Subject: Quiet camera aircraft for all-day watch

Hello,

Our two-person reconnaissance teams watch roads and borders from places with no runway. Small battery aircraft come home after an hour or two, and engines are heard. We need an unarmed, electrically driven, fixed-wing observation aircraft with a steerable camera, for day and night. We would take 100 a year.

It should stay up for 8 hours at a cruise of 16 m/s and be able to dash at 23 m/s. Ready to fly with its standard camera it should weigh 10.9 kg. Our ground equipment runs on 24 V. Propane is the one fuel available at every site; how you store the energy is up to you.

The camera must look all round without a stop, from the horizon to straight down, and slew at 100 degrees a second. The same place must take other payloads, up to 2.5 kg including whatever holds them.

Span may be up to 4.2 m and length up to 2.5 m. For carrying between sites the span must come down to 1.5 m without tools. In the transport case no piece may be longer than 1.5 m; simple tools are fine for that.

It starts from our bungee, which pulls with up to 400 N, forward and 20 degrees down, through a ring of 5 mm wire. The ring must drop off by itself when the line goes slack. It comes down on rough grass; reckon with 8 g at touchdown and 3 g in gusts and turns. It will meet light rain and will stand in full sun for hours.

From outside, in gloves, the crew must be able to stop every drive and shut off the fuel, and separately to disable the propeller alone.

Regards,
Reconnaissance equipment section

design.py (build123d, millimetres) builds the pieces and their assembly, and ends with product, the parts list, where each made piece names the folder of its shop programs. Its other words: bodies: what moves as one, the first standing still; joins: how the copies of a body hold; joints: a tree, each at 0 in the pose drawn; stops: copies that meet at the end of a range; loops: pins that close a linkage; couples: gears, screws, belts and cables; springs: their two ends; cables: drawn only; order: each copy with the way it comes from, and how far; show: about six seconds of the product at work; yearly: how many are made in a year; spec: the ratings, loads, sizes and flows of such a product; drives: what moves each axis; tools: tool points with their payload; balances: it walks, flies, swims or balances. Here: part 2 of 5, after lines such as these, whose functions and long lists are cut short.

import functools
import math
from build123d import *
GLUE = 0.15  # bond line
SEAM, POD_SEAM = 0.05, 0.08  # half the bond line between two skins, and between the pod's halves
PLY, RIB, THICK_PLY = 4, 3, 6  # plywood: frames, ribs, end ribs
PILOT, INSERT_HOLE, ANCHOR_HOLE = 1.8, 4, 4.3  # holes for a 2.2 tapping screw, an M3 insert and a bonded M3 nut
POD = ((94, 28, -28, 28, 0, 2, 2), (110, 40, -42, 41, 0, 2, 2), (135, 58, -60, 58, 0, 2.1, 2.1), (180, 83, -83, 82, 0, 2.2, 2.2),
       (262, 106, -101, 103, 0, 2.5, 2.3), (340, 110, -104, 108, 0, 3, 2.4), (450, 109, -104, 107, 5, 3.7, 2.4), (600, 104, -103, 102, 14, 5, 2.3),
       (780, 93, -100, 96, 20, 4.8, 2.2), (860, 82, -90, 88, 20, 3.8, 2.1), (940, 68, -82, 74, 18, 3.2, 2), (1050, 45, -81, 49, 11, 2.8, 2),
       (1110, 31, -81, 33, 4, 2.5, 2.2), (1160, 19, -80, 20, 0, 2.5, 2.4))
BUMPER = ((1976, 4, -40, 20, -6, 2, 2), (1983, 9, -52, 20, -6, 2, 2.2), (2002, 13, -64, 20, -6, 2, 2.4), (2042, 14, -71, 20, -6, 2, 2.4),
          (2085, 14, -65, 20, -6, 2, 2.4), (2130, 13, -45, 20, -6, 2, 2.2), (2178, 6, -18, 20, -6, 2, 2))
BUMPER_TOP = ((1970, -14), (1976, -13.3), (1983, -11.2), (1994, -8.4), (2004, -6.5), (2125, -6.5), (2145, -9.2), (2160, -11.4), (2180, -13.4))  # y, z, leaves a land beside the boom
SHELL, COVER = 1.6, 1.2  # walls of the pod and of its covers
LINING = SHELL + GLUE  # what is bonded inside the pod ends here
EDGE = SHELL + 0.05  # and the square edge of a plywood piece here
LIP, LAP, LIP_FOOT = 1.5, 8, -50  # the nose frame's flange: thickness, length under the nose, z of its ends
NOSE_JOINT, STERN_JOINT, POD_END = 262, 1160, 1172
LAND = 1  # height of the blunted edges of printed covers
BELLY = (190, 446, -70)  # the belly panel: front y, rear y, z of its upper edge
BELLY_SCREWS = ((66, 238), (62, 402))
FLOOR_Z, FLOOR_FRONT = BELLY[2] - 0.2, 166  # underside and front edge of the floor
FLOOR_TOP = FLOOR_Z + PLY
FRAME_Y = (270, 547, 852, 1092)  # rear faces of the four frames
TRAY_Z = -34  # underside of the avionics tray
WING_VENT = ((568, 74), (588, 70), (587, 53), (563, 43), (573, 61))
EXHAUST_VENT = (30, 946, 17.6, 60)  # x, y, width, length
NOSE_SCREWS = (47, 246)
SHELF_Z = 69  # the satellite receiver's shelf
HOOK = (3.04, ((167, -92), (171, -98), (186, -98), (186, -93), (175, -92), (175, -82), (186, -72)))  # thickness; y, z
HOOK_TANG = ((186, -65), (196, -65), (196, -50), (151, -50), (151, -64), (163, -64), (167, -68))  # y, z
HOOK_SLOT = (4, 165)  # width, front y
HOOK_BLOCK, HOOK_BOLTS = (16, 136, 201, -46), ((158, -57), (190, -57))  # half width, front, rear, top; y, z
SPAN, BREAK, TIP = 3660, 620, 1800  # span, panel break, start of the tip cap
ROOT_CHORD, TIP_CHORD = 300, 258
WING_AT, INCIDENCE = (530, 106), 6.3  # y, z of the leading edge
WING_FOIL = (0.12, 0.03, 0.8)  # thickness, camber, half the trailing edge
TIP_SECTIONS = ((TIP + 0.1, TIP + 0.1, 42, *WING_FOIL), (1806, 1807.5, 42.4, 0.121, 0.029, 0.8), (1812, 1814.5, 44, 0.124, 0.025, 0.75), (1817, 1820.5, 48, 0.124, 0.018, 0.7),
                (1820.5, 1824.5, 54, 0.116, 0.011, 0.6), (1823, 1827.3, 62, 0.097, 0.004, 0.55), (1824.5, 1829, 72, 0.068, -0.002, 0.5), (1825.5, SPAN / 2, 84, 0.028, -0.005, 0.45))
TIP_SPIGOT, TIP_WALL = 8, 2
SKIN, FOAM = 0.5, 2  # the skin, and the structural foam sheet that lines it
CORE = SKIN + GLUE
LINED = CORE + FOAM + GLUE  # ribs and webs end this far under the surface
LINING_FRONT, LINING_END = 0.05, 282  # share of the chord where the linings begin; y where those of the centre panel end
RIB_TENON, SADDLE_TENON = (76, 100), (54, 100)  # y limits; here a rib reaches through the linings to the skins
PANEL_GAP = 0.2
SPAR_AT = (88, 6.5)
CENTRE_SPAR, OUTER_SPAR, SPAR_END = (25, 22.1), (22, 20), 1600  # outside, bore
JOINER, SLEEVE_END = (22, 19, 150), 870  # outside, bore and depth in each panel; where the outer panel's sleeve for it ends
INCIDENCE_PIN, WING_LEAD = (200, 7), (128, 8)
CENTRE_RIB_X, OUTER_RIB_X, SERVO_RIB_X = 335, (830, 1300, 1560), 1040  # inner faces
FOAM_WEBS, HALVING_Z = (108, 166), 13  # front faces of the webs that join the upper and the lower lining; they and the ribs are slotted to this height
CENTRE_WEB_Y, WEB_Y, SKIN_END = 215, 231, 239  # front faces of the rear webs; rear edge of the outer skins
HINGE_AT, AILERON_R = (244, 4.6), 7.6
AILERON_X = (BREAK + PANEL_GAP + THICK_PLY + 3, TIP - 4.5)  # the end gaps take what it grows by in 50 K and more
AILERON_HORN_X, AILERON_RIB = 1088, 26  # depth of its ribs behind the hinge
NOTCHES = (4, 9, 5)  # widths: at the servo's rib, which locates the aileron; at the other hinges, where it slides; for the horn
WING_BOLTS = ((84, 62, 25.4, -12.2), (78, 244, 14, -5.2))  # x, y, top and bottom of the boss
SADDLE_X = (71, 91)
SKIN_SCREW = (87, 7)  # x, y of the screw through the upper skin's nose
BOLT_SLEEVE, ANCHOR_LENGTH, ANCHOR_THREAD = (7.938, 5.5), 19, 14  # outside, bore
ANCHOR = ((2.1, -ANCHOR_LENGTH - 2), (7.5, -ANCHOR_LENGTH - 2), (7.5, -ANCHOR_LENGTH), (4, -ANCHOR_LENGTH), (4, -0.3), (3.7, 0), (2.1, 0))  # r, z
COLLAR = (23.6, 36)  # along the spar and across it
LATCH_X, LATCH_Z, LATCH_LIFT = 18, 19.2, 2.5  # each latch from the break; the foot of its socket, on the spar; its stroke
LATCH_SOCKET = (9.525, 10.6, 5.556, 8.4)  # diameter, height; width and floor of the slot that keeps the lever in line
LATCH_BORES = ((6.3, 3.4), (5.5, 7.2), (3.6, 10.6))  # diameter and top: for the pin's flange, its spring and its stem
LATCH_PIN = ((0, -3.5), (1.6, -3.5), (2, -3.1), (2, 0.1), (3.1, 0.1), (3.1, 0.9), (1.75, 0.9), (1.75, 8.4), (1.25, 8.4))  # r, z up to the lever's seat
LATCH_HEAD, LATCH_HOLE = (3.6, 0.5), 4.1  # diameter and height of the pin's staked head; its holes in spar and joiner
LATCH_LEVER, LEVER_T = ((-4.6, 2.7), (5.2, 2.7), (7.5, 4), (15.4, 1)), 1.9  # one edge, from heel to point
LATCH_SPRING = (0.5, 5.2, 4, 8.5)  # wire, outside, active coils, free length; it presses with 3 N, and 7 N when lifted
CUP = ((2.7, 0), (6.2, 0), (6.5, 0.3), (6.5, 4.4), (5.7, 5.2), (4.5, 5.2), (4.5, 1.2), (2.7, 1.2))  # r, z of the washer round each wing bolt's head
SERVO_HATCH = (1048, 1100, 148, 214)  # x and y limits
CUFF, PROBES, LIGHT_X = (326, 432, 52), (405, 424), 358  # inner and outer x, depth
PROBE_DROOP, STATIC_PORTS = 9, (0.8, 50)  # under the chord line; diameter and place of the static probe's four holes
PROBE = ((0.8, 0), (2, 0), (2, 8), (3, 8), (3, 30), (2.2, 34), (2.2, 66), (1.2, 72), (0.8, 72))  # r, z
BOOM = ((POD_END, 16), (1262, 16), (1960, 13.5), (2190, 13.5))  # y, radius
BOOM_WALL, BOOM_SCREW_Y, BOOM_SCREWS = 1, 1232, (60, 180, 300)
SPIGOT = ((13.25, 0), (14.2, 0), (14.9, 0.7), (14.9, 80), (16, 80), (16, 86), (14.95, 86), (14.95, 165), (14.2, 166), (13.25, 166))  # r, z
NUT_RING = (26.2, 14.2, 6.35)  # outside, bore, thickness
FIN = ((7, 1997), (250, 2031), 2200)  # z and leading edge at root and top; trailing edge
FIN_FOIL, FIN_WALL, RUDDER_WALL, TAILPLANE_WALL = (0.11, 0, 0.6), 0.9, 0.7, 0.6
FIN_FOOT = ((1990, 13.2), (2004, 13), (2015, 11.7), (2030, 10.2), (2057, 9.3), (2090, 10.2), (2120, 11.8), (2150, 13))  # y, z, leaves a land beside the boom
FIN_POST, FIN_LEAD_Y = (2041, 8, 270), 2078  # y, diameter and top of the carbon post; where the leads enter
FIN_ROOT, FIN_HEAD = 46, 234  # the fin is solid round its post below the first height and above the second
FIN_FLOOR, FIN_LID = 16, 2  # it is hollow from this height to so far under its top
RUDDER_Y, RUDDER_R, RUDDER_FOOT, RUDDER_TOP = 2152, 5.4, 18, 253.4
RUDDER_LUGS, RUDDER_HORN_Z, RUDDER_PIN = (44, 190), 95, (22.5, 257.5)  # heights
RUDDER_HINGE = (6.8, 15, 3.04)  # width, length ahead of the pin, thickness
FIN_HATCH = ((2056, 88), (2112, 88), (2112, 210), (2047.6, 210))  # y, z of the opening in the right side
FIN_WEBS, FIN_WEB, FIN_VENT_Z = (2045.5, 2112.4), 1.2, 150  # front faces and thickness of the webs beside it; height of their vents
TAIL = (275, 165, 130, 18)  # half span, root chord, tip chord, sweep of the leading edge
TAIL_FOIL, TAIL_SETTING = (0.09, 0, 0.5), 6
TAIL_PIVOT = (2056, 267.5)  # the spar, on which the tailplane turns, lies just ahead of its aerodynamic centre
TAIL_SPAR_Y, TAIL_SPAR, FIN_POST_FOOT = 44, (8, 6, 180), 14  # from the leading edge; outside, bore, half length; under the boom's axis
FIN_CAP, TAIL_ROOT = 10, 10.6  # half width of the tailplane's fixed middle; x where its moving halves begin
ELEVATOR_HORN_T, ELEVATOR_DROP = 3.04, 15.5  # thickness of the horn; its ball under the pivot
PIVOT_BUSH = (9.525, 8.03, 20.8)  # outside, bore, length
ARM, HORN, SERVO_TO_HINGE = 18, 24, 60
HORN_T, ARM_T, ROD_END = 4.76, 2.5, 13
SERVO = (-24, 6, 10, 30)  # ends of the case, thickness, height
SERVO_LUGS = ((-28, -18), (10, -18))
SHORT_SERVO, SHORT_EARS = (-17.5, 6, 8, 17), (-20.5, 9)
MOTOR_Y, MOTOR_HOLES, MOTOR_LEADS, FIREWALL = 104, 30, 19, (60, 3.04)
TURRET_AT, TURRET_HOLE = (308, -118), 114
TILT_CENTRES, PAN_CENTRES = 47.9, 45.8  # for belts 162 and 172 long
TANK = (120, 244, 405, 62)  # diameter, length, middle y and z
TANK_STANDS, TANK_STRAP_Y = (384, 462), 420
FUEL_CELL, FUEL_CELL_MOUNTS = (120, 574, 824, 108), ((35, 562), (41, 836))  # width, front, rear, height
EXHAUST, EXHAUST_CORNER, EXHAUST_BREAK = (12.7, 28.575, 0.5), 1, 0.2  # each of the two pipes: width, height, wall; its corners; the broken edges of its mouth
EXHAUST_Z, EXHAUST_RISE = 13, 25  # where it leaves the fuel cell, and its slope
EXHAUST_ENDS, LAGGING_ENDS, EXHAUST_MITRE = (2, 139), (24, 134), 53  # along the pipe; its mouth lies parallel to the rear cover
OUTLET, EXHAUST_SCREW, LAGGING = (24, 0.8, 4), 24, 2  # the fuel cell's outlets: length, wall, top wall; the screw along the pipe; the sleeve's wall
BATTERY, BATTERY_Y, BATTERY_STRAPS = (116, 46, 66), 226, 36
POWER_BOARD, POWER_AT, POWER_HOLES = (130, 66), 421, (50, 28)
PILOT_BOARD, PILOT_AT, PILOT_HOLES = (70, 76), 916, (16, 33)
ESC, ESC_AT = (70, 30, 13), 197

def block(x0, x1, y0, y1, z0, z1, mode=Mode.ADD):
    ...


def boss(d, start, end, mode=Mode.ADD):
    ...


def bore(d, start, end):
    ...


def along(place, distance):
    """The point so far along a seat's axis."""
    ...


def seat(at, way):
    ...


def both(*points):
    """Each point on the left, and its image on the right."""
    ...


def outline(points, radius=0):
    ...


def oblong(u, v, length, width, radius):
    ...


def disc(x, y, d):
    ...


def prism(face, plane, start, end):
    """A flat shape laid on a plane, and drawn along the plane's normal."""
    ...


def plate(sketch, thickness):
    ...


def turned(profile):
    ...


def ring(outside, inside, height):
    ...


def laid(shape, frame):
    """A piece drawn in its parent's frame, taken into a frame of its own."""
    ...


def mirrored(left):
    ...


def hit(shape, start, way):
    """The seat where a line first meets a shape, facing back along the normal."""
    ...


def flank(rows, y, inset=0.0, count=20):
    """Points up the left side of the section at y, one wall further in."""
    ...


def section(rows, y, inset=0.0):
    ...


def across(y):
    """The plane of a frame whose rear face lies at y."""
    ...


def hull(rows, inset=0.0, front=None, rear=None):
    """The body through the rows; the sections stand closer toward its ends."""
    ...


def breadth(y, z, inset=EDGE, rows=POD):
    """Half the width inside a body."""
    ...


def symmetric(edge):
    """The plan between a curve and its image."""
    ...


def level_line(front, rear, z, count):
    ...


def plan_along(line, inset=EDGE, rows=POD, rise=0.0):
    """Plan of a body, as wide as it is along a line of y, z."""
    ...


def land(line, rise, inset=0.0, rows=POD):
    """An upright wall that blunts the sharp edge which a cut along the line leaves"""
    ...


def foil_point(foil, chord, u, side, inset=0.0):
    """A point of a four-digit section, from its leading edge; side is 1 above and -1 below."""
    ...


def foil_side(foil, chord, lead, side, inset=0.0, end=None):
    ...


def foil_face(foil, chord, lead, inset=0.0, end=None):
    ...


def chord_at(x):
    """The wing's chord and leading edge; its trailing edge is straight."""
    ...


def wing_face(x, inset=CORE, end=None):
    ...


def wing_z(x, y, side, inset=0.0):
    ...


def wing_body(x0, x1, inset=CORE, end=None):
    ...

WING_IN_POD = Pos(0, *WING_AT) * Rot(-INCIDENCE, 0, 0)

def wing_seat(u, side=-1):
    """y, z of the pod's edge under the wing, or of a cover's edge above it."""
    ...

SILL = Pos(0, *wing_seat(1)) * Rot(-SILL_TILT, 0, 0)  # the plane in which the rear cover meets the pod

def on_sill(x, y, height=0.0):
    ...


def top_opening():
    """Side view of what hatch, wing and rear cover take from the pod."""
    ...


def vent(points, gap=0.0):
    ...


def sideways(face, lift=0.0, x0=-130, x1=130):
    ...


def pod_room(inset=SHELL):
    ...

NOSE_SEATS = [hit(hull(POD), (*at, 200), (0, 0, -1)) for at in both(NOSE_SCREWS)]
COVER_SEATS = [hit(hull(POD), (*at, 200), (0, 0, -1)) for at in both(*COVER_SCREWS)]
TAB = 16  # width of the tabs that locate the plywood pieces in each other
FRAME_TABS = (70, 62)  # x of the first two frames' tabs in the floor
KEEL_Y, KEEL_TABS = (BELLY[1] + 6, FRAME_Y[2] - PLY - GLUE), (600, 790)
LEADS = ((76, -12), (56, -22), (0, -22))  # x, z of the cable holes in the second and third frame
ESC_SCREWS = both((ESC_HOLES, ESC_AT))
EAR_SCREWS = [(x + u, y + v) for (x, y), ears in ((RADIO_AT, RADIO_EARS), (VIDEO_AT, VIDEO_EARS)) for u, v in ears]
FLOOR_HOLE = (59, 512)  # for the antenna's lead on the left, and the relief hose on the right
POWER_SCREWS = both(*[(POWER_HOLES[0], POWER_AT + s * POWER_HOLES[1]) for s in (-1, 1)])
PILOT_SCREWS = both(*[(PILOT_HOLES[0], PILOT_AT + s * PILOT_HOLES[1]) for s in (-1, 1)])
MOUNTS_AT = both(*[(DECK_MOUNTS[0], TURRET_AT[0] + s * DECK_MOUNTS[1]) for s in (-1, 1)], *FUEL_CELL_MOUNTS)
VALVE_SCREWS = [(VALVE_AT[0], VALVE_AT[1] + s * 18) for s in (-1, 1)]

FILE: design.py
def holes(d, places):
    with Locations(*places):
        Circle(d / 2, mode=Mode.SUBTRACT)


def window(x0, x1, y0, y1, radius=0, mode=Mode.SUBTRACT):
    with Locations(((x0 + x1) / 2, (y0 + y1) / 2)):
        if radius:
            RectangleRounded(abs(x1 - x0), abs(y1 - y0), radius, mode=mode)
        else:
            Rectangle(abs(x1 - x0), abs(y1 - y0), mode=mode)


def mortise(x, y, long=TAB, wide=PLY):
    window(x - long / 2 - 0.1, x + long / 2 + 0.1, y - wide / 2 - 0.1, y + wide / 2 + 0.1)


def make_floor():
    rear = FRAME_Y[2] - PLY
    with BuildSketch() as floor:
        add(plan_along(level_line(FLOOR_FRONT, BELLY[0], FLOOR_Z, 4)[:-1] + level_line(BELLY[0], rear, FLOOR_Z, 32)))
        window(-20, 20, rear - 1, FRAME_Y[2], mode=Mode.ADD)
        holes(TURRET_HOLE, [(0, TURRET_AT[0])])
        window(-20, 20, TURRET_AT[0], TURRET_AT[0] + PAN_CENTRES + 15, 6)  # lets the pan motor through
        window(-HOOK_SLOT[0] / 2, HOOK_SLOT[0] / 2, FLOOR_FRONT - 1, HOOK_TANG[0][0] + 1)
        for s in (1, -1):
            window(s * 12, s * 58, 592, 690, 10)
            window(s * 12, s * 50, 706, 812, 10)
            window(s * BATTERY_STRAPS - 9, s * BATTERY_STRAPS + 9, BATTERY_Y - BATTERY[1] / 2 - 4, BATTERY_Y - BATTERY[1] / 2)
            window(s * BATTERY_STRAPS - 9, s * BATTERY_STRAPS + 9, BATTERY_Y + BATTERY[1] / 2, BATTERY_Y + BATTERY[1] / 2 + 4)
            for x, y in (*zip(FRAME_TABS, FRAME_Y), *((30, y) for y in TANK_STANDS)):
                mortise(s * x, y - PLY / 2, 10)
        window(-38, 38, POWER_AT - 22, POWER_AT + 22, 8)
        for y in KEEL_TABS:
            mortise(0, y, PLY, TAB)
        holes(4.5, MOUNTS_AT)
        holes(3.4, POWER_SCREWS)
        holes(10, both(FLOOR_HOLE))
        holes(ANCHOR_HOLE, both(*BELLY_SCREWS) + EAR_SCREWS)
    return plate(floor.sketch, PLY)


def make_keel():
    line = [(y, flank(POD, y, LINING)[0][1]) for y in (KEEL_Y[0] + (KEEL_Y[1] - KEEL_Y[0]) * k / 12 for k in range(13))]
    with BuildSketch() as keel:
        with BuildLine():
            Spline(*line)
            Polyline(line[-1], (KEEL_Y[1], FLOOR_Z), (KEEL_Y[0], FLOOR_Z), line[0])
        make_face()
        for y in KEEL_TABS:
            window(y - TAB / 2, y + TAB / 2, FLOOR_Z - 1, FLOOR_TOP, mode=Mode.ADD)
        holes(16, [(y, FLOOR_Z - 16) for y in range(490, 790, 45)])
    return plate(keel.sketch, PLY)


def stand_on_floor(x):
    """Cuts a frame off at the floor, and leaves it two tabs."""
    window(-130, 130, -130, FLOOR_TOP)
    for s in (1, -1):
        window(s * x - 5, s * x + 5, FLOOR_Z, FLOOR_TOP + 1, mode=Mode.ADD)


def make_nose_frame():
    """Its flange joins the nose to the pod's halves."""
    y = FRAME_Y[0] - PLY
    with BuildSketch() as web:
        add(section(POD, y, LINING + 0.5))
        add(section(POD, y, 17), mode=Mode.SUBTRACT)
        window(-64, 64, -130, 0)
        stand_on_floor(FRAME_TABS[0])
    with BuildPart() as frame:
        add(pod_room(LINING))
        block(-130, 130, NOSE_JOINT - LAP, FRAME_Y[0], LIP_FOOT, 130, Mode.INTERSECT)
        add(hull(POD, LINING + LIP, NOSE_JOINT - LAP - 2, FRAME_Y[0] + 2), mode=Mode.SUBTRACT)
        add(prism(web.face(), across(FRAME_Y[0]), 0, PLY))
    return frame.part


def make_wing_frame():
    with BuildSketch() as frame:
        add(section(POD, FRAME_Y[1], EDGE + 0.05))
        window(-130, 130, wing_seat(0.06)[1] - 0.5, 130)
        window(-50, 34, -44, 72, 14)
        window(-88, -60, 14, 66, 10)
        stand_on_floor(FRAME_TABS[1])
        holes(22, both(LEADS[0]))
        holes(3.4, VALVE_SCREWS)
    return plate(frame.sketch, PLY)


def make_rear_frame():
    with BuildSketch() as frame:
        add(section(POD, FRAME_Y[2], EDGE))
        window(-130, 130, on_sill(0, FRAME_Y[2]).position.Z - 0.3, 130)
        for s in (1, -1):
            window(s * 12, s * 64, 0, 52, 8)
            mortise(s * 28, TRAY_Z + PLY / 2)
        mortise(0, FLOOR_Z + PLY / 2, 40)
        window(-30, 30, -58, -42, 6)
        holes(17, both(LEADS[1]))
    return plate(frame.sketch, PLY)


def make_boom_frame():
    with BuildSketch() as frame:
        add(section(POD, FRAME_Y[3], EDGE))
        holes(2 * SPIGOT[2][0] + 0.2, [(0, 0)])
        mortise(0, TRAY_Z + PLY / 2)
        holes(18, [(0, -56)])
    return plate(frame.sketch, PLY)


def make_avionics_tray():
    front, rear = FRAME_Y[2], FRAME_Y[3] - PLY
    with BuildSketch() as tray:
        add(plan_along(level_line(front, rear, TRAY_Z, 10)))
        for x in (28, -28):
            window(x - TAB / 2, x + TAB / 2, front - PLY, front + 1, mode=Mode.ADD)
        window(-TAB / 2, TAB / 2, rear - 1, rear + PLY, mode=Mode.ADD)
        window(-30, 30, PILOT_AT - 26, PILOT_AT + 26, 8)
        for s in (1, -1):
            window(s * 39, s * 52, 866, 926, 5)
        add(outline([(39, 958), (20, 1070), (-20, 1070), (-39, 958)], 8), mode=Mode.SUBTRACT)
        holes(3.4, PILOT_SCREWS)
    return plate(tray.sketch, PLY)


def make_rear_sill():
    """Lies flush under the pod's edge; its posts take the screws of fairing and rear cover, and its rear bar the compass."""
    line = [on_sill(0, FRAME_Y[2] - 2 + 20 * k, LAND - PLY).position for k in range(10)]
    with BuildSketch() as plan:
        add(symmetric([(breadth(at.Y, at.Z, LINING), (SILL.inverse() * Pos(at)).position.Y) for at in line]))
        add(outline([(48, 44), (45, 125), (27, 170), (-27, 170), (-45, 125), (-48, 44)], 8), mode=Mode.SUBTRACT)
    with BuildPart() as posts:
        with BuildSketch(Plane(SILL).offset(-1)):
            with Locations(*[tuple(along(SILL.inverse() * place, -4))[:2] for place in COVER_SEATS]):
                Circle(4.5)
        extrude(amount=40)
        add(pod_room(COVER + 0.25), mode=Mode.INTERSECT)
    with BuildPart() as sill:
        add(pod_room(LINING))
        add(prism(plan.face(), Plane(SILL), -PLY, 0), mode=Mode.INTERSECT)
        block(-130, 130, 0, FRAME_Y[2] + GLUE, 0, 130, Mode.SUBTRACT)
        add(posts.part)
        for place in COVER_SEATS:
            bore(INSERT_HOLE, along(place, 0), along(place, -7))
    return laid(sill.part, SILL)


def make_left_wing_rail():
    with BuildPart() as rail:
        add(pod_room(LINING))
        block(FUEL_CELL[0] / 2 + 3, 130, FRAME_Y[1] + GLUE, FRAME_Y[2] - PLY - GLUE, 34, 130, Mode.INTERSECT)
        add(sideways(top_opening(), -0.3), mode=Mode.SUBTRACT)
        with BuildSketch(Plane.YZ):  # its lower edge runs with the wing
            add(outline([(540, 30), (540, 73), (850, 73 - 310 * math.tan(math.radians(INCIDENCE))), (850, 30)]))
        extrude(amount=130, mode=Mode.SUBTRACT)
        with BuildPart(mode=Mode.SUBTRACT):
            add(hull(POD, LINING + 3, 540, 860))
            add(land([wing_seat(u) for u in (0.04, 0.07, 0.11, 0.2, 0.35, 0.5, 0.65, 0.8, 0.95)] + [tuple(on_sill(0, y).position)[1:] for y in (835, 855)], -0.3 - LAND, LINING + 3))
            for x, y, _, bottom in WING_BOLTS:
                add(WING_IN_POD * Solid.make_box(40, 26, 60, Plane((x - 9, y - 13, bottom - ANCHOR_LENGTH + GLUE))), mode=Mode.SUBTRACT)
        add(sideways(vent(WING_VENT, -0.5), 0, 96), mode=Mode.SUBTRACT)
        for x, y, _, bottom in WING_BOLTS:
            place = WING_IN_POD * Pos(x, y, bottom)
            bore(13, along(place, 0), along(place, 8))
            bore(2 * ANCHOR[3][0] + 0.2, along(place, 1), along(place, -30))
    return laid(rail.part, WING_IN_POD)


def make_right_wing_rail():
    return mirrored(make_left_wing_rail())


def make_wing_anchor():
    """Bonded into the rail from below, so that the wing's lift draws its flange against the rail"""
    with BuildPart() as anchor:
        add(turned(ANCHOR))
        bore(5, (0, 0, 0), (0, 0, -ANCHOR_THREAD))
    return anchor.part


def make_tank_stand():
    with BuildSketch() as stand:
        add(outline([(-38, FLOOR_TOP), (38, FLOOR_TOP), (46, 28), (-46, 28)]))
        stand_on_floor(30)
        holes(TANK[0] + 4 + 2 * GLUE, [(0, TANK[3])])
        window(-27, 27, -56, -12, 10)
    return plate(stand.sketch, PLY)


def make_tank_saddle():
    """Its window lets a hand at the power board's plugs."""
    length = TANK_STANDS[1] - TANK_STANDS[0] + PLY + 4
    with BuildPart() as saddle:
        with BuildSketch():
            Circle(TANK[0] / 2 + 2)
            Circle(TANK[0] / 2 + 0.02, mode=Mode.SUBTRACT)
            window(-70, 70, -38, 70)
        extrude(amount=length)
        add(prism(oblong(0, length / 2, 60, length - 22, 10), Plane.XZ, 0, 70), mode=Mode.SUBTRACT)
    return saddle.part


def make_firewall():
    with BuildSketch() as wall:
        Circle(FIREWALL[0] / 2)
        holes(12, [(0, 0)])
        with PolarLocations(MOTOR_HOLES / 2, 4, 45):
            Circle(4.5 / 2, mode=Mode.SUBTRACT)
        holes(10, around(MOTOR_LEADS, 4)[::2] + [(0, -MOTOR_LEADS)])  # cooling air
        holes(CABLE_HOLE[0], [(0, MOTOR_LEADS)])
    return plate(wall.sketch, FIREWALL[1])


def make_launch_hook():
    """Open to the rear, so that the bungee's ring drops off when its line goes slack."""
    with BuildSketch() as hook:
        add(outline([*HOOK[1], *HOOK_TANG], 1.5))
        holes(4.3, HOOK_BOLTS)
    return plate(hook.sketch, HOOK[0])


def duct(grow, ends, mitre=EXHAUST_MITRE):
    """A length of the exhaust's section along y. Its front stands upright in the pod."""
    width, height, _ = EXHAUST
    front, rear = (20 * math.tan(math.radians(angle)) for angle in (EXHAUST_RISE, -mitre))
    with BuildPart() as length:
        add(prism(oblong(0, 0, width + 2 * grow, height + 2 * grow, max(EXHAUST_CORNER + grow, 0.5)), Plane.XZ, -200, 20))
        add(sideways(outline([(ends[0] - front, -20), (ends[1] - rear, -20), (ends[1] + rear, 20), (ends[0] + front, 20)])), mode=Mode.INTERSECT)
    return length.part


EXHAUSTS = [Pos(s * EXHAUST_VENT[0], FUEL_CELL[2], EXHAUST_Z) * Rot(EXHAUST_RISE, 0, 0) for s in (1, -1)]
EXHAUST_SEAT = Pos(0, EXHAUST_SCREW, EXHAUST[1] / 2)


def make_exhaust_pipe():
    """Leads the fuel cell's exhaust out through the rear cover. The outlet blows into it as a nozzle, so that the joint sucks and doesn't leak."""
    with BuildPart() as pipe:
        add(duct(0, EXHAUST_ENDS))
        add(duct(-EXHAUST[2], (-2, 160)), mode=Mode.SUBTRACT)
        bore(3.4, along(EXHAUST_SEAT, 1), along(EXHAUST_SEAT, -2))
        chamfer(pipe.faces().sort_by(Axis.Y)[-1].edges(), EXHAUST_BREAK)
    return pipe.part


def make_exhaust_sleeve():
    """Lags the pipe, and keeps it off frame, sill and cover; drawn as the pipe stretches it"""
    with BuildPart() as sleeve:
        add(duct(LAGGING, LAGGING_ENDS))
        add(duct(-0.02, (-2, 160)), mode=Mode.SUBTRACT)
    return sleeve.part


def make_receiver_shelf():
    """Hangs under the nose's two screws and carries the satellite receiver and the motor controller."""
    x, y = NOSE_SCREWS
    with BuildPart() as shelf:
        block(-x - 2, x + 2, y - 7, y + 7, SHELF_Z - 3, SHELF_Z)
        block(-20, 20, ESC_AT - 7, y + 7, SHELF_Z - 3, SHELF_Z)
        for s in (1, -1):
            block(s * (x - 9), s * (x + 4), y - 7, y + 7, SHELF_Z - 3, 100)
        add(pod_room(LINING), mode=Mode.INTERSECT)
        for place in NOSE_SEATS:
            bore(INSERT_HOLE, along(place, 0), along(place, -9))
        for at in ESC_SCREWS:
            bore(3.4, (*at, SHELF_Z), (*at, SHELF_Z - 3))
    return shelf.part


# ================================================================ wing
OUTER_X = (BREAK + PANEL_GAP, TIP)
LEAD_HOLE = (0, WING_LEAD[0], 24)  # x, y, diameter of the hole into the pod
NOSE_HOLES, NOSE_HOLE = (*PROBES, LIGHT_X), 4  # through the leading edge, for hoses and a lead
SKIN_SEATS = [hit(wing_body(-BREAK, BREAK, 0), (*at, 50), (0, 0, -1)) for at in both(SKIN_SCREW)]


def skin_form(x0, x1, side, inset=0.0, beyond=4):
    """One side of the wing, carried on past the chord plane."""
    def profile(x):
        points = foil_side(WING_FOIL, *chord_at(x), side, inset)
        corners = [points[-1], Vector(ROOT_CHORD + beyond / 2, -side * beyond), Vector(points[0].X - beyond / 2, -side * beyond), points[0]]
        return Wire([Edge.make_spline(points, parameters=list(range(len(points)))), *(Edge.make_line(a, b) for a, b in zip(corners, corners[1:]))])

    return Solid.make_loft([Plane.YZ.offset(x) * profile(x) for x in (x0, x1)], ruled=True)


def skin(x0, x1, side, end, openings, nose_holes=(), screws=()):
    with BuildPart() as part:
        add(skin_form(x0 - 0.1, x1 + 2, side))
        block(x0, x1, -5, end, side * SEAM, side * 40, Mode.INTERSECT)
        add(skin_form(x0 - 0.15, x1 + 3, side, SKIN, 6), mode=Mode.SUBTRACT)
        add([prism(face, Plane.XY, -40, 40) for face in openings], mode=Mode.SUBTRACT)
        for x in nose_holes:
            bore(NOSE_HOLE, (x, -2, 0), (x, 4, 0))
        for place in screws:
            bore(2.4, along(place, 2), along(place, -2))
    return part.part


def latch_opening(x):
    return disc(x, SPAR_AT[0], LATCH_SOCKET[0] + 0.6)


def centre_openings(side):
    faces = [disc(x, y, 12.6) for x, y in both(*[bolt[:2] for bolt in WING_BOLTS])]
    upper = [latch_opening(s * (BREAK - LATCH_X)) for s in (1, -1)]
    return faces + (upper if side > 0 else [disc(*LEAD_HOLE)])


def servo_window(gap=0.0):
    x0, x1, y0, y1 = SERVO_HATCH
    return oblong((x0 + x1) / 2, (y0 + y1) / 2, x1 - x0 - 2 * gap, y1 - y0 - 2 * gap, 4)


def outer_openings(side):
    return [latch_opening(BREAK + LATCH_X) if side > 0 else servo_window()]


def make_centre_upper_skin():
    return skin(-BREAK, BREAK, 1, ROOT_CHORD - 0.1, centre_openings(1), NOSE_HOLES, SKIN_SEATS)


def make_centre_lower_skin():
    return skin(-BREAK, BREAK, -1, ROOT_CHORD - 0.1, centre_openings(-1), NOSE_HOLES)


def make_left_upper_skin():
    return skin(*OUTER_X, 1, SKIN_END, outer_openings(1))


def make_left_lower_skin():
    return skin(*OUTER_X, -1, SKIN_END, outer_openings(-1))


def make_right_upper_skin():
    return mirrored(make_left_upper_skin())


def make_right_lower_skin():
    return mirrored(make_left_lower_skin())


# The wing is a hollow sandwich. Each skin is bonded on a foam lining that is cut flat and bent hot over a form, as the skin is.
# Ribs and two foam webs tie the linings to each other, so that no flat stretch of skin spans more than 65. All of this is hidden by the skins
# A bead of filled epoxy backs the skins' seam at the nose; it isn't drawn
CENTRE_LINING_X = BREAK - THICK_PLY - GLUE
OUTER_LINING_X = (OUTER_X[0] + THICK_PLY + GLUE, TIP - TIP_SPIGOT - GLUE)
OUTER_LINING_END = WEB_Y - 2 * GLUE
OUTER_RIBS = sorted((*OUTER_RIB_X, SERVO_RIB_X))
SERVO_BAY = (SERVO_RIB_X + RIB - 1, SERVO_HATCH[1] + 3, SERVO_HATCH[2] - 3, SERVO_HATCH[3] + 3)  # x and y limits of the lower lining's opening
LEAD_CROSSING = 990  # x from which the rear foam web is open for the servo and its lead


def band(x, side, rear, insets=(CORE, CORE + FOAM), ahead=0.0):
    """The section of a lining; its edges stand square to the skin."""
    chord, lead = chord_at(x)
    first, last = math.sqrt(LINING_FRONT - ahead / chord), math.sqrt((rear - lead) / chord)
    outer, inner = ([foil_point(WING_FOIL, chord, (first + (last - first) * k / 12) ** 2, side, inset) + Vector(lead, 0) for k in range(13)] for inset in insets)
    steps = list(range(13))
    return Face(Wire([Edge.make_spline(outer, parameters=steps), Edge.make_line(outer[-1], inner[-1]), Edge.make_spline(inner[::-1], parameters=steps), Edge.make_line(inner[0], outer[0])]))


def mortise_at(x0, x1, y0, y1):
    return outline([(x0 - GLUE, y0 - 0.4), (x1 + GLUE, y0 - 0.4), (x1 + GLUE, y1 + 0.4), (x0 - GLUE, y1 + 0.4)])


def collar_notch(x):
    return mortise_at(x - COLLAR[0] / 2 - 0.1, x + COLLAR[0] / 2 + 0.1, SPAR_AT[0] - COLLAR[1] / 2, SPAR_AT[0] + COLLAR[1] / 2)


def centre_mortises(side):
    left = [mortise_at(*SADDLE_X, *SADDLE_TENON), mortise_at(CENTRE_RIB_X, CENTRE_RIB_X + RIB, *RIB_TENON), collar_notch(BREAK - LATCH_X), disc(*WING_BOLTS[1][:2], 13)]
    return [*left, *(face.mirror(Plane.YZ) for face in left), *([disc(*LEAD_HOLE[:2], LEAD_HOLE[2] + 2)] if side < 0 else [])]


def outer_mortises(side):
    return [collar_notch(BREAK + LATCH_X), *(mortise_at(x, x + RIB, *RIB_TENON) for x in OUTER_RIBS), *([mortise_at(*SERVO_BAY)] if side < 0 else [])]


def lining(span, side, rear, openings):
    with BuildPart() as foam:
        add(Solid.make_loft([Plane.YZ.offset(x) * band(x, side, rear).outer_wire() for x in span], ruled=True))
        add([prism(face, Plane.XY, -40, 40) for face in openings], mode=Mode.SUBTRACT)
    return foam.part


def make_centre_upper_lining():
    return lining((-CENTRE_LINING_X, CENTRE_LINING_X), 1, LINING_END, centre_mortises(1))


def make_centre_lower_lining():
    return lining((-CENTRE_LINING_X, CENTRE_LINING_X), -1, LINING_END, centre_mortises(-1))

def make_left_upper_lining():
    return lining(OUTER_LINING_X, 1, OUTER_LINING_END, outer_mortises(1))


def make_left_lower_lining():
    return lining(OUTER_LINING_X, -1, OUTER_LINING_END, outer_mortises(-1))


def make_right_upper_lining():
    return mirrored(make_left_upper_lining())


def make_right_lower_lining():
    return mirrored(make_left_lower_lining())


def foam_web(stations, y, slots):
    """A flat strip between the linings; its slots drop over the ribs."""
    with BuildSketch() as web:
        add(web_outline(stations, y + FOAM / 2, LINED))
        for x0, x1 in slots:
            window(x0 - GLUE, x1 + GLUE, -20, HALVING_Z + GLUE)
    return plate(web.sketch, FOAM)


def make_centre_front_web():
    return foam_web((SADDLE_X[1] + GLUE, CENTRE_LINING_X), FOAM_WEBS[0], [(CENTRE_RIB_X, CENTRE_RIB_X + RIB)])


def make_centre_middle_web():
    return foam_web((SADDLE_X[1] + GLUE, CENTRE_LINING_X), FOAM_WEBS[1], [(CENTRE_RIB_X, CENTRE_RIB_X + RIB)])


def make_outer_front_web():
    return foam_web((OUTER_LINING_X[0], *OUTER_RIBS, OUTER_LINING_X[1]), FOAM_WEBS[0], [(x, x + RIB) for x in OUTER_RIBS])


def make_outer_middle_web():
    return foam_web((OUTER_LINING_X[0], *OUTER_RIBS, OUTER_LINING_X[1]), FOAM_WEBS[1], [(LEAD_CROSSING, SERVO_BAY[1]), *((x, x + RIB) for x in OUTER_RIB_X)])


def rib_face(x, end, tenon=RIB_TENON, webs=FOAM_WEBS):
    """The section inside the linings, with a full nose, a tenon above and below the spar, and a slot for each foam web."""
    with BuildSketch() as linings:
        add([band(x, side, end + 2, (-1, LINED), 0.4) for side in (1, -1)])
        window(*tenon, -20, 40)
    with BuildSketch() as rib:
        add(wing_face(x, CORE, end))
        add(linings.sketch, mode=Mode.SUBTRACT)
        for y in webs:
            window(y - GLUE, y + FOAM + GLUE, HALVING_Z, 40)
    return rib.face()


def hinge_tail():
    """A rib's tail passes through the rear web and carries the aileron's pin."""
    window(WEB_Y - 2, HINGE_AT[0], HINGE_AT[1] - 4.2, HINGE_AT[1] + 4.2, mode=Mode.ADD)
    with Locations(HINGE_AT):
        Circle(4.2)
    holes(3.1, [HINGE_AT])


def plug_window():
    window(WING_LEAD[0] - 9.1, WING_LEAD[0] + 9.1, WING_LEAD[1] - 4.1, WING_LEAD[1] + 4.1)


def make_centre_rib():
    with BuildSketch() as rib:
        add(rib_face(CENTRE_RIB_X, CENTRE_WEB_Y - 0.1))
        holes(CENTRE_SPAR[0] + 0.2, [SPAR_AT])
        holes(18, [WING_LEAD, (151, 8)])
        holes(13, [(186, 7), (22, 3)])
    return plate(rib.sketch, RIB)


def make_centre_end_rib():
    with BuildSketch() as rib:
        add(wing_face(BREAK, CORE, 280))
        holes(CENTRE_SPAR[0] + 0.2, [SPAR_AT])
        holes(6.1, [INCIDENCE_PIN])
        plug_window()
    return plate(rib.sketch, THICK_PLY)


def make_root_rib():
    x = OUTER_X[0] + THICK_PLY
    with BuildSketch() as rib:
        add(wing_face(x, 0))
        window(-5, SKIN_END + 0.3, -20, 40)
        add(wing_face(x, CORE, SKIN_END + 2))
        holes(CENTRE_SPAR[0] + 0.2, [SPAR_AT])
        holes(6.1, [INCIDENCE_PIN])
        holes(3.1, [HINGE_AT])
        plug_window()
    return plate(rib.sketch, THICK_PLY)


def outer_rib(x):
    with BuildSketch() as rib:
        add(rib_face(x + RIB, WEB_Y - 0.1))
        hinge_tail()
        holes((CENTRE_SPAR if x < SLEEVE_END else OUTER_SPAR)[0] + 0.2, [SPAR_AT])
        holes(16, [WING_LEAD, (150, 8)])
        holes(12, [(180, 7), (204, 6.5)])
    return rib.sketch


def make_inner_rib():
    return plate(outer_rib(OUTER_RIB_X[0]), RIB)


def make_middle_rib():
    return plate(outer_rib(OUTER_RIB_X[1]), RIB)


def make_outer_rib():
    return plate(outer_rib(OUTER_RIB_X[2]), RIB)


def web_outline(stations, y, inset=CORE):
    return outline([(x, wing_z(x, y, side, inset)) for side in (-1, 1) for x in stations[::-side]])


def make_centre_web():
    return plate(web_outline((SADDLE_X[1] + GLUE, CENTRE_LINING_X), CENTRE_WEB_Y + RIB, LINED), RIB)


def make_outer_web():
    with BuildSketch() as web:
        add(web_outline((OUTER_LINING_X[0], TIP - 1), WEB_Y + RIB))
        for x in OUTER_RIBS:
            mortise(x + RIB / 2, HINGE_AT[1], RIB + 0.1, 8.5)
    return plate(web.sketch, RIB)


def make_left_saddle_rib():
    with BuildPart() as rib:
        with BuildSketch(Plane.YZ.offset(SADDLE_X[0])):
            add(rib_face(0, 254, SADDLE_TENON, ()))
            holes(CENTRE_SPAR[0] + 0.3, [SPAR_AT])
            add(outline([(15, -3), (50, -5), (50, 17), (28, 11.5), (15, 6)], 2), mode=Mode.SUBTRACT)
            add(outline([(108, -3.8), (166, -1.6), (166, 18.4), (108, 21.6)], 3), mode=Mode.SUBTRACT)
            add(outline([(170, -1.4), (232, 1.4), (232, 9.4), (170, 17.8)], 3), mode=Mode.SUBTRACT)
        extrude(amount=SADDLE_X[1] - SADDLE_X[0])
        for x, y, top, bottom in WING_BOLTS:
            boss(12, (x, y, bottom), (x, y, top))
            bore(BOLT_SLEEVE[0] + 0.2, (x, y, bottom), (x, y, top))
        bore(PILOT, along(SKIN_SEATS[0], 0), along(SKIN_SEATS[0], -8))
    return rib.part


def make_right_saddle_rib():
    return mirrored(make_left_saddle_rib())


def make_front_bolt_sleeve():
    """Cup, sleeve and anchor take the bolt's 3 N m metal on metal, so that no plastic creeps."""
    return ring(*BOLT_SLEEVE, WING_BOLTS[0][2] - WING_BOLTS[0][3])


def make_rear_bolt_sleeve():
    return ring(*BOLT_SLEEVE, WING_BOLTS[1][2] - WING_BOLTS[1][3])


def spar_collar(x):
    """Bonded round the spar at the break; it holds a latch"""
    length, width = COLLAR
    with BuildPart() as collar:
        with BuildSketch(Plane.YZ):
            add(wing_face(x, CORE, SPAR_AT[0] + width / 2))
            window(-5, SPAR_AT[0] - width / 2, -20, 40)
            holes(CENTRE_SPAR[0] + 0.3, [SPAR_AT])
        extrude(amount=length / 2, both=True)
        bore(LATCH_SOCKET[0] + 0.2, (0, *SPAR_AT), (0, SPAR_AT[0], 30))
    return collar.part


def make_centre_collar():
    return spar_collar(BREAK)


def make_outer_collar():
    return spar_collar(BREAK + LATCH_X + COLLAR[0] / 2)


def carbon_tube(size, start, end, latch_holes=()):
    with BuildPart() as tube:
        with BuildSketch(Plane.YZ.offset(start)):
            Circle(size[0] / 2)
            Circle(size[1] / 2, mode=Mode.SUBTRACT)
        extrude(amount=end - start)
        for x in latch_holes:
            bore(LATCH_HOLE, (x, 0, 0), (x, 0, 20))
    return tube.part


def make_centre_spar():
    return carbon_tube(CENTRE_SPAR, -BREAK, BREAK, (LATCH_X - BREAK, BREAK - LATCH_X))


def make_wing_joiner():
    """Slides into both panels, and each holds it by a latch"""
    return carbon_tube(JOINER, BREAK - JOINER[2], BREAK + JOINER[2], (BREAK - LATCH_X, BREAK + LATCH_X))


def make_spar_sleeve():
    return carbon_tube(CENTRE_SPAR, OUTER_X[0], SLEEVE_END, (BREAK + LATCH_X,))


def make_outer_spar():
    return carbon_tube(OUTER_SPAR, BREAK + JOINER[2] + 1, SPAR_END)


# A quick latch is a sprung pin that drops through the spar into the joiner. Lifted by its lever and turned across, it rests on the socket's rim and leaves the panel free.
def make_latch_socket():
    d, height, slot, floor = LATCH_SOCKET
    with BuildPart() as socket:
        boss(d, (0, 0, 0), (0, 0, height))
        for size, top in LATCH_BORES:
            bore(size, (0, 0, 0), (0, 0, top))
        block(-d, d, -slot / 2, slot / 2, floor, height, Mode.SUBTRACT)
    return socket.part


def make_latch_pin():
    (r, seat_z), (head, height) = LATCH_PIN[-1], LATCH_HEAD
    top = seat_z + LEVER_T
    return turned((*LATCH_PIN, (r, top), (head / 2, top), (head / 2, top + height), (0, top + height)))


def make_latch_lever():
    with BuildSketch() as lever:
        add(outline([*LATCH_LEVER, *((u, -v) for u, v in LATCH_LEVER[::-1])], 0.8))
        holes(2 * LATCH_PIN[-1][0] + 0.1, [(0, 0)])
    return plate(lever.sketch, LEVER_T)


SPRING_SEATS = (LATCH_PIN[5][1], LATCH_BORES[1][1])


def make_latch_spring():
    wire, outside, *_ = LATCH_SPRING
    return ring(outside, outside - 2 * wire, SPRING_SEATS[1] - SPRING_SEATS[0])


def make_bolt_cup():
    return turned(CUP)


def servo_cover_plane():
    x0, x1, y0, y1 = SERVO_HATCH
    x = (x0 + x1) / 2
    a, b = Vector(0, y0, wing_z(x, y0, -1)), Vector(0, y1, wing_z(x, y1, -1))
    way = (b - a).normalized()
    return Plane(a - way * y0, x_dir=(1, 0, 0), z_dir=(0, -way.Z, way.Y)).offset(0.3).location


SERVO_COVER = servo_cover_plane()  # lies flush in the lower skin
SERVO_COVER_SCREWS = ((1053, 154), (1053, 208))


def make_left_servo_rib():
    x, (y, z) = SERVO_RIB_X, (HINGE_AT[0] - SERVO_TO_HINGE, HINGE_AT[1])
    lug_x, top = AILERON_HORN_X + SERVO_LUGS[0][1], z + SERVO[2] / 2 + 0.4
    with BuildPart() as rib:
        add(prism(outer_rib(x).face(), Plane.YZ, x, x + RIB))
        block(x + RIB, lug_x + 6, 148, 212, top, top + 2)
        for (along_case, _), side in zip(SERVO_LUGS, (-1, 1)):
            block(x + RIB, lug_x + 6, y + along_case - side * 3.6, y + along_case + side * 4, z + 1, top)
        for at in SERVO_COVER_SCREWS:
            add(SERVO_COVER * Solid.make_box(at[0] + 4 - x - RIB, 7, 15.1 - (at[1] - 154) / 22, Plane((x + RIB, at[1] - 3.5, 1))))
            bore(PILOT, along(SERVO_COVER * Pos(*at), 0), along(SERVO_COVER * Pos(*at), 8))
        for along_case, _ in SERVO_LUGS:
            bore(PILOT, (lug_x, y + along_case, z), (lug_x, y + along_case, top + 3))
    return rib.part


def make_right_servo_rib():
    return mirrored(make_left_servo_rib())


def make_servo_cover():
    with BuildSketch() as cover:
        add(servo_window(0.4))
        window(AILERON_HORN_X - ARM_T - 1, AILERON_HORN_X + 1, HINGE_AT[0] - SERVO_TO_HINGE - 12, HINGE_AT[0] - SERVO_TO_HINGE + 12, 1)
        holes(2.4, SERVO_COVER_SCREWS)
    return plate(cover.sketch, 1)


def make_left_wing_tip():
    """Keeps the wing's full depth almost to its end, bulges below, and runs out to a point at the trailing edge."""
    def wire(front, rear, lead, *foil, inset=0.0):
        chord = Vector(rear - front, ROOT_CHORD - lead)
        return Plane((front - inset, lead, 0), x_dir=chord, z_dir=(chord.Y, -chord.X, 0)) * foil_face(foil, chord.length, 0, inset, WEB_Y - 6 - lead if inset else None).outer_wire()

    inner_rows = ((TIP - TIP_SPIGOT, TIP - TIP_SPIGOT, *TIP_SECTIONS[0][2:]), *TIP_SECTIONS[1:-2])
    with BuildPart() as tip:
        add(Solid.make_loft([wire(*row) for row in TIP_SECTIONS]))
        add(wing_body(TIP - TIP_SPIGOT, TIP + 0.4, CORE - 0.03, WEB_Y - 1))  # spigot
        add(Solid.make_loft([wire(*row, inset=TIP_WALL) for row in inner_rows], ruled=True), mode=Mode.SUBTRACT)  # hollow
        bore(3.2, (TIP, *HINGE_AT), (TIP + 8, *HINGE_AT))
    return tip.part


def make_right_wing_tip():
    return mirrored(make_left_wing_tip())


def flap_outline(radius, length, edge):
    """A control surface's section about its hinge: a round nose and two straight flanks."""
    lean = math.asin((radius - edge) / length)
    x, y = radius * math.sin(lean), radius * math.cos(lean)
    with BuildSketch() as flap:
        with BuildLine():
            ThreePointArc((x, y), (-radius, 0), (x, -y))
            Polyline((x, -y), (length, -edge), (length, edge), (x, y))
        make_face()
    face = flap.face()
    return face if face.normal_at().Z > 0 else -face


AILERON_CHORD = math.hypot(ROOT_CHORD - HINGE_AT[0], HINGE_AT[1])
AILERON_DROOP = math.degrees(math.atan2(HINGE_AT[1], ROOT_CHORD - HINGE_AT[0]))
AILERON_NOTCHES = [(SERVO_RIB_X + RIB / 2, NOTCHES[0], 8), *((x + RIB / 2, NOTCHES[1], 10) for x in OUTER_RIB_X), (AILERON_HORN_X - HORN_T / 2, NOTCHES[2], 16)]  # middle x, width, depth behind the hinge
AILERON_RIBS = [AILERON_X[0], AILERON_X[1] - RIB, *(u for x, width, _ in AILERON_NOTCHES for u in (x - width / 2 - RIB, x + width / 2))]  # inner faces


def aileron_room(inset, length):
    """The section inside the aileron's skin, to so far behind the hinge."""
    slope = (AILERON_R - WING_FOIL[2]) / AILERON_CHORD
    return flap_outline(AILERON_R - inset, length, AILERON_R - inset - slope * length)


def make_aileron():
    """One sheet, bent round the nose; turned over, it serves on the right."""
    with BuildPart() as aileron:
        with BuildSketch(Plane.YZ.offset(AILERON_X[0])):
            add(flap_outline(AILERON_R, AILERON_CHORD, WING_FOIL[2]))
            add(aileron_room(SKIN, AILERON_CHORD + 1), mode=Mode.SUBTRACT)
        extrude(amount=AILERON_X[1] - AILERON_X[0])
        with BuildSketch():
            for x, width, depth in AILERON_NOTCHES:
                window(x - width / 2, x + width / 2, -20, depth, 1.5, Mode.ADD)
        extrude(amount=20, both=True, mode=Mode.SUBTRACT)
    return aileron.part


def make_aileron_rib():
    """One stands at each end of the aileron and on each side of every notch, and runs on the pin"""
    with BuildSketch() as rib:
        add(aileron_room(CORE, AILERON_RIB))
        holes(3.2, [(0, 0)])
    return plate(rib.sketch, RIB)


def make_aileron_foam():
    ends = [(AILERON_X[0], 0), (AILERON_X[1], 0)]
    with BuildPart() as foam:
        add(prism(aileron_room(CORE, AILERON_CHORD - 1), Plane.YZ, *AILERON_X))
        for x, width, *_ in (*ends, *AILERON_NOTCHES):
            block(x - width / 2 - RIB - GLUE, x + width / 2 + RIB + GLUE, -10, AILERON_RIB + GLUE, -10, 10, Mode.SUBTRACT)
        bore(3.6, (AILERON_X[0], 0, 0), (AILERON_X[1], 0, 0))
    return foam.part


def make_aileron_pin():
    """Its point finds the hinges' holes. It lies shut in between tip and centre panel; with the outer panel off, pliers push it out through the notches."""
    root, tip = OUTER_X[0], TIP + 7.8
    with BuildPart() as pin:
        add(Plane.YZ * turned(((0, root), (1.2, root), (1.5, root + 0.3), (1.5, tip - 2), (1, tip), (0, tip))))
    return pin.part


def horn(radius):
    with BuildSketch() as sketch:
        Circle(radius)
        add(outline([(0, 0), (-0.5, -radius - 1), (-3.5, -HORN), (3.2, -HORN - 1.4), (13, -radius + 1.6), (13, radius - 2), (0, radius - 0.4)]))
        with Locations((0, -HORN)):
            Circle(3.5)
        holes(3.4, [(0, 0)])
        holes(2, [(0, -HORN)])
    return plate(sketch.sketch, HORN_T)


def make_aileron_horn():
    return horn(AILERON_R - 1)


def make_rudder_horn():
    return horn(RUDDER_R - 0.2)


CUFF_LATCH = (397, 15, 30, 9)  # x, y, length, width
PROBE_SEATS = [Pos(x, -1, 0) * Rot(90 + PROBE_DROOP, 0, 0) for x in PROBES]


def make_air_data_cuff():
    x0, x1, depth = CUFF
    with BuildPart() as cuff:
        add(wing_body(x0, x1, -GLUE - 1, depth))
        for place in PROBE_SEATS:
            boss(8, along(place, 8), along(place, -4))
        boss(13, (LIGHT_X, -4, 1), (LIGHT_X, 6, 1))
        add(wing_body(x0 - 1, x1 + 1, -GLUE, depth + 5), mode=Mode.SUBTRACT)
        for place in PROBE_SEATS:
            bore(4.2, along(place, 9), along(place, -4))
        bore(10.2, (LIGHT_X, -5, 1), (LIGHT_X, -0.6, 1))
        bore(NOSE_HOLE, (LIGHT_X, -5, 0), (LIGHT_X, 3, 0))
        add(prism(oblong(*CUFF_LATCH, 1), Plane.XY, 5, 40), mode=Mode.SUBTRACT)
    return cuff.part


def make_cuff_latch():
    x, y, length, width = CUFF_LATCH
    with BuildPart() as latch:
        add(wing_body(x - length, x + length, -GLUE - 1.4, CUFF[2]))
        add(prism(oblong(x, y, length - 2 * GLUE, width - 2 * GLUE, 1), Plane.XY, 5, 40), mode=Mode.INTERSECT)
        add(wing_body(x - length, x + length, -GLUE, CUFF[2]), mode=Mode.SUBTRACT)
        for s in (1, -1):
            add(prism(oblong(x + s * 7, y, 8, 3, 1), Plane.XY, 5, 40), mode=Mode.SUBTRACT)
    return latch.part


def make_probe():
    return turned(PROBE)


def make_static_probe():
    """Its tip is shut, and four holes in its side take the still air's pressure."""
    d, z = STATIC_PORTS
    with BuildPart() as probe:
        add(turned((*PROBE[:-1], (0, PROBE[-1][1]), (0, z + 2), (PROBE[0][0], z + 2))))
        for x, y in ((5, 0), (0, 5)):
            bore(d, (-x, -y, z + (d if y else -d)), (x, y, z + (d if y else -d)))
    return probe.part


# ================================================================ boom and tail
def boom_body(grow=0.0):
    return across(0) * Rot(180, 0, 0) * turned([(0, BOOM[0][0]), *[(r + grow, y) for y, r in BOOM], (0, BOOM[-1][0])])


BOOM_SEATS = [Pos(0, BOOM_SCREW_Y, 0) * Rot(0, a, 0) * Pos(0, 0, BOOM[0][1]) for a in BOOM_SCREWS]


def make_boom():
    with BuildPart() as boom:
        add(boom_body())
        add(boom_body(-BOOM_WALL), mode=Mode.SUBTRACT)
        for place in BOOM_SEATS:
            bore(3.2, along(place, 1), along(place, -3))
        bore(FIN_POST[1] + 0.1, (0, FIN_POST[0], -20), (0, FIN_POST[0], 20))
        bore(9, (0, FIN_LEAD_Y, 0), (0, FIN_LEAD_Y, 20))
    return boom.part


SPIGOT_AT = Pos(0, POD_END - SPIGOT[5][1], 0) * Rot(-90, 0, 0)


def make_boom_spigot():
    with BuildPart() as spigot:
        add(turned(SPIGOT))
        for place in BOOM_SEATS:
            bore(3.2, along(SPIGOT_AT.inverse() * place, 0), along(SPIGOT_AT.inverse() * place, -5))
    return spigot.part


NUT_RING_AT = across(BOOM_SCREW_Y + NUT_RING[2] / 2).location


def make_nut_ring():
    """Bonded in the spigot; it takes the boom's screws and the tail's socket"""
    with BuildPart() as nut:
        add(ring(*NUT_RING))
        for place in BOOM_SEATS:
            bore(3, along(NUT_RING_AT.inverse() * place, 0), along(NUT_RING_AT.inverse() * place, -10))
    return nut.part


def make_boom_cap():
    r = BOOM[-1][1]
    with BuildPart() as cap:
        with BuildSketch(Plane.XZ):
            with BuildLine():
                Polyline((0, 3), (r - 5, 3), (r - 2.6, -8), (r - 1.6, -8), (r - 1.1, -7.4), (r - 1.1, 0), (r, 0), (r, 2))
                RadiusArc((r, 2), (r - 9, 11), -9)
                Polyline((r - 9, 11), (0, 11), (0, 3))
            make_face()
        revolve(axis=Axis.Z)
    return cap.part


def make_tail_bumper():
    with BuildPart() as room:
        add(hull(BUMPER, 1.1, BUMPER[0][0] + 12, BUMPER[-1][0] - 20))
        block(-20, 20, 1900, 2200, -15, 40, Mode.SUBTRACT)
        add(prism(oblong(0, 2066, 15, 124, 4), Plane.XY, -20, 0))  # open toward the boom
    with BuildPart() as bumper:
        add(hull(BUMPER))
        add(sideways(outline([*BUMPER_TOP, (BUMPER_TOP[-1][0], 40), (BUMPER_TOP[0][0], 40)])), mode=Mode.SUBTRACT)
        add(boom_body(GLUE), mode=Mode.SUBTRACT)
        add(room.part, mode=Mode.SUBTRACT)
    return bumper.part


def level(z):
    return Plane((0, 0, z), x_dir=(0, 1, 0), z_dir=(0, 0, 1))


def roof(ridge, top):
    """Section of what shuts a printed cell, up to this height. Its underside slopes at 45 degrees and needs no support, which couldn't be taken out."""
    return outline([(0, ridge), (12, ridge - 12), (12, top), (-12, top), (-12, ridge - 12)])


def fin_body(z0, z1, inset=0.0, end=RUDDER_Y - RUDDER_R - 0.8):
    (root, root_lead), (top, top_lead), tail = FIN
    leads = [(z, root_lead + (top_lead - root_lead) * (z - root) / (top - root)) for z in (z0, z1)]
    return Solid.make_loft([level(z) * foil_face(FIN_FOIL, tail - lead, lead, inset, end).outer_wire() for z, lead in leads], ruled=True)


TAIL_IN_POD = Pos(0, *TAIL_PIVOT) * Rot(-TAIL_SETTING, 0, 0) * Pos(0, -TAIL_SPAR_Y, 0)
ELEVATOR_FRAME = (-TAIL_ROOT - ELEVATOR_HORN_T, TAIL_PIVOT[0], TAIL_PIVOT[1] - ELEVATOR_DROP)  # its linkage is laid out from here


def tail_chord(x):
    """The tailplane's chord and leading edge."""
    half, root, tip, sweep = TAIL
    return root - (root - tip) * x / half, sweep * x / half


def above_fin():
    """All that lies over the cap's underside."""
    under = foil_side(TAIL_FOIL, *tail_chord(FIN_CAP), -1, -GLUE)[2:]
    with BuildSketch() as side:
        with BuildLine():
            Spline(*under)
            Polyline(under[-1], (under[-1].X, 30), (under[0].X, 30), under[0])
        make_face()
    return TAIL_IN_POD * sideways(side.face(), 0, -30, 30)


def fin_window(gap=0.0):
    with BuildSketch() as opening:
        add(outline(FIN_HATCH, 6))
        if gap:
            offset(amount=-gap)
    return prism(opening.face(), Plane.YZ, -30, -5.5)


FIN_NOSE = Plane((0, *FIN[0][::-1]), x_dir=(-1, 0, 0), z_dir=(0, FIN[1][1] - FIN[0][1], FIN[1][0] - FIN[0][0]))  # across the leading edge
FIN_COVER_SEATS = [hit(fin_body(20, 240), (-50, y, z), (1, 0, 0)) for y, z in ((2059, 140), (2100, 200))]
RUDDER_SERVO_SEATS = [seat((-1, RUDDER_Y - SERVO_TO_HINGE + a, RUDDER_HORN_Z - b), (-1, 0, 0)) for a, b in SERVO_LUGS]
TAIL_SERVO_SEATS = [seat(Vector(ELEVATOR_FRAME) + (7.5, 0, a - SERVO_TO_HINGE), (-1, 0, 0)) for a in SHORT_EARS]


def make_fin():
    """Runs up to the tailplane; its shut top has the shape of the cap's underside."""
    post_y, post_d, post_top = FIN_POST
    web, (width, length, thick) = FIN_WEBS[0], RUDDER_HINGE
    with BuildPart() as room:
        add(fin_body(FIN_FLOOR, post_top, FIN_WALL, RUDDER_Y - RUDDER_R - 2.2))
        add(Pos(0, 0, -FIN_LID) * above_fin(), mode=Mode.SUBTRACT)
        add(prism(roof(-FIN_WALL - 0.3, 5), FIN_NOSE, -10, post_top), mode=Mode.SUBTRACT)
        block(-20, 20, post_y - 5.2, web, 0, FIN_ROOT, Mode.SUBTRACT)
        block(-20, 20, FIN[0][1], web, FIN_HEAD, post_top, Mode.SUBTRACT)
        for z in RUDDER_LUGS:
            block(-20, 20, RUDDER_Y - length - 1.5, RUDDER_Y, z - thick / 2 - 1.8, z + thick / 2 + 1.8, Mode.SUBTRACT)
        for y in FIN_WEBS:  # two vented webs carry the edges of the opening
            block(-20, 20, y, y + FIN_WEB, 0, post_top, Mode.SUBTRACT)
            boss(3, (3, y - 0.2, FIN_VENT_Z), (3, y + FIN_WEB + 0.2, FIN_VENT_Z))
        for place in RUDDER_SERVO_SEATS:
            block(1, 20, place.position.Y - 3.6, place.position.Y + 3.6, place.position.Z - 4, place.position.Z + 4, Mode.SUBTRACT)
        for place in TAIL_SERVO_SEATS:
            block(place.position.X + 1.5, 20, place.position.Y - 4, place.position.Y + 4, place.position.Z - 2.6, place.position.Z + 2.6, Mode.SUBTRACT)
    with BuildPart() as pillars:  # they carry the cover, from the far wall
        for place in FIN_COVER_SEATS:
            boss(7, along(place, -FIN_WALL - 0.05), along(place, -25))
        add(fin_body(20, 237, FIN_WALL / 2, RUDDER_Y - RUDDER_R - 2.2), mode=Mode.INTERSECT)
    with BuildPart() as fin:
        add(fin_body(FIN[0][0], post_top))
        add(above_fin(), mode=Mode.SUBTRACT)
        add(sideways(outline([*FIN_FOOT, (FIN_FOOT[-1][0], 0), (FIN_FOOT[0][0], 0)])), mode=Mode.SUBTRACT)
        add(boom_body(GLUE), mode=Mode.SUBTRACT)
        add(room.part, mode=Mode.SUBTRACT)
        add(fin_window(), mode=Mode.SUBTRACT)
        add(pillars.part)
        for z in RUDDER_LUGS:  # pockets for the hinges
            block(-width / 2 - GLUE, width / 2 + GLUE, RUDDER_Y - length - GLUE, RUDDER_Y, z - thick / 2 - GLUE, z + thick / 2 + GLUE, Mode.SUBTRACT)
        bore(post_d + 0.2, (0, post_y, 0), (0, post_y, post_top))
        bore(9, (0, FIN_LEAD_Y, 0), (0, FIN_LEAD_Y, 20))
        for place in (*RUDDER_SERVO_SEATS, *TAIL_SERVO_SEATS, *FIN_COVER_SEATS):
            bore(PILOT, along(place, 0), along(place, -7.6))
    return fin.part


def make_fin_cap():
    """The tailplane's fixed middle. It is bonded on the fin, over the ends of the post and of the rudder's pin, and holds the pivot's bush."""
    with BuildPart() as cap:
        with BuildSketch(Plane(TAIL_IN_POD * Plane.YZ.location)):
            add(foil_face(TAIL_FOIL, *tail_chord(FIN_CAP)))
        extrude(amount=FIN_CAP, both=True)
        with BuildSketch(Plane(TAIL_IN_POD * Plane.YZ.location)):  # hollow behind the bush, from side to side
            add(foil_face(TAIL_FOIL, *tail_chord(FIN_CAP), 1.8, 124))
            window(0, TAIL_SPAR_Y + 10, -10, 10)
            for y in (78, 101):
                window(y - 0.8, y + 0.8, -10, 10)
        extrude(amount=FIN_CAP, both=True, mode=Mode.SUBTRACT)
        bore(PIVOT_BUSH[0] + 0.2, (-FIN_CAP, *TAIL_PIVOT), (FIN_CAP, *TAIL_PIVOT))
        for y, d, top in (FIN_POST, (RUDDER_Y, 3, RUDDER_PIN[1])):
            bore(d + 0.2, (0, y, FIN_HEAD), (0, y, top + 0.5))
    return cap.part


def make_fin_cover():
    y, z = RUDDER_Y - SERVO_TO_HINGE, ELEVATOR_FRAME[2] - SERVO_TO_HINGE
    with BuildPart() as cover:
        add(fin_body(60, 220))
        add(fin_window(0.3), mode=Mode.INTERSECT)
        add(fin_body(50, 230, FIN_WALL, RUDDER_Y), mode=Mode.SUBTRACT)
        block(-30, 0, y - 13, y + 13, RUDDER_HORN_Z - 1, RUDDER_HORN_Z + ARM_T + 1, Mode.SUBTRACT)
        block(-30, 0, TAIL_PIVOT[0] - 4.5, TAIL_PIVOT[0] + 4.5, z + SHORT_SERVO[0] - 0.5, z + SHORT_SERVO[1] + 0.5, Mode.SUBTRACT)
        block(-30, 0, TAIL_PIVOT[0], TAIL_PIVOT[0] + ARM + 3.5, z - 3.5, z + 3.5, Mode.SUBTRACT)
        for place in FIN_COVER_SEATS:
            bore(2.4, along(place, 2), along(place, -3))
    return cover.part
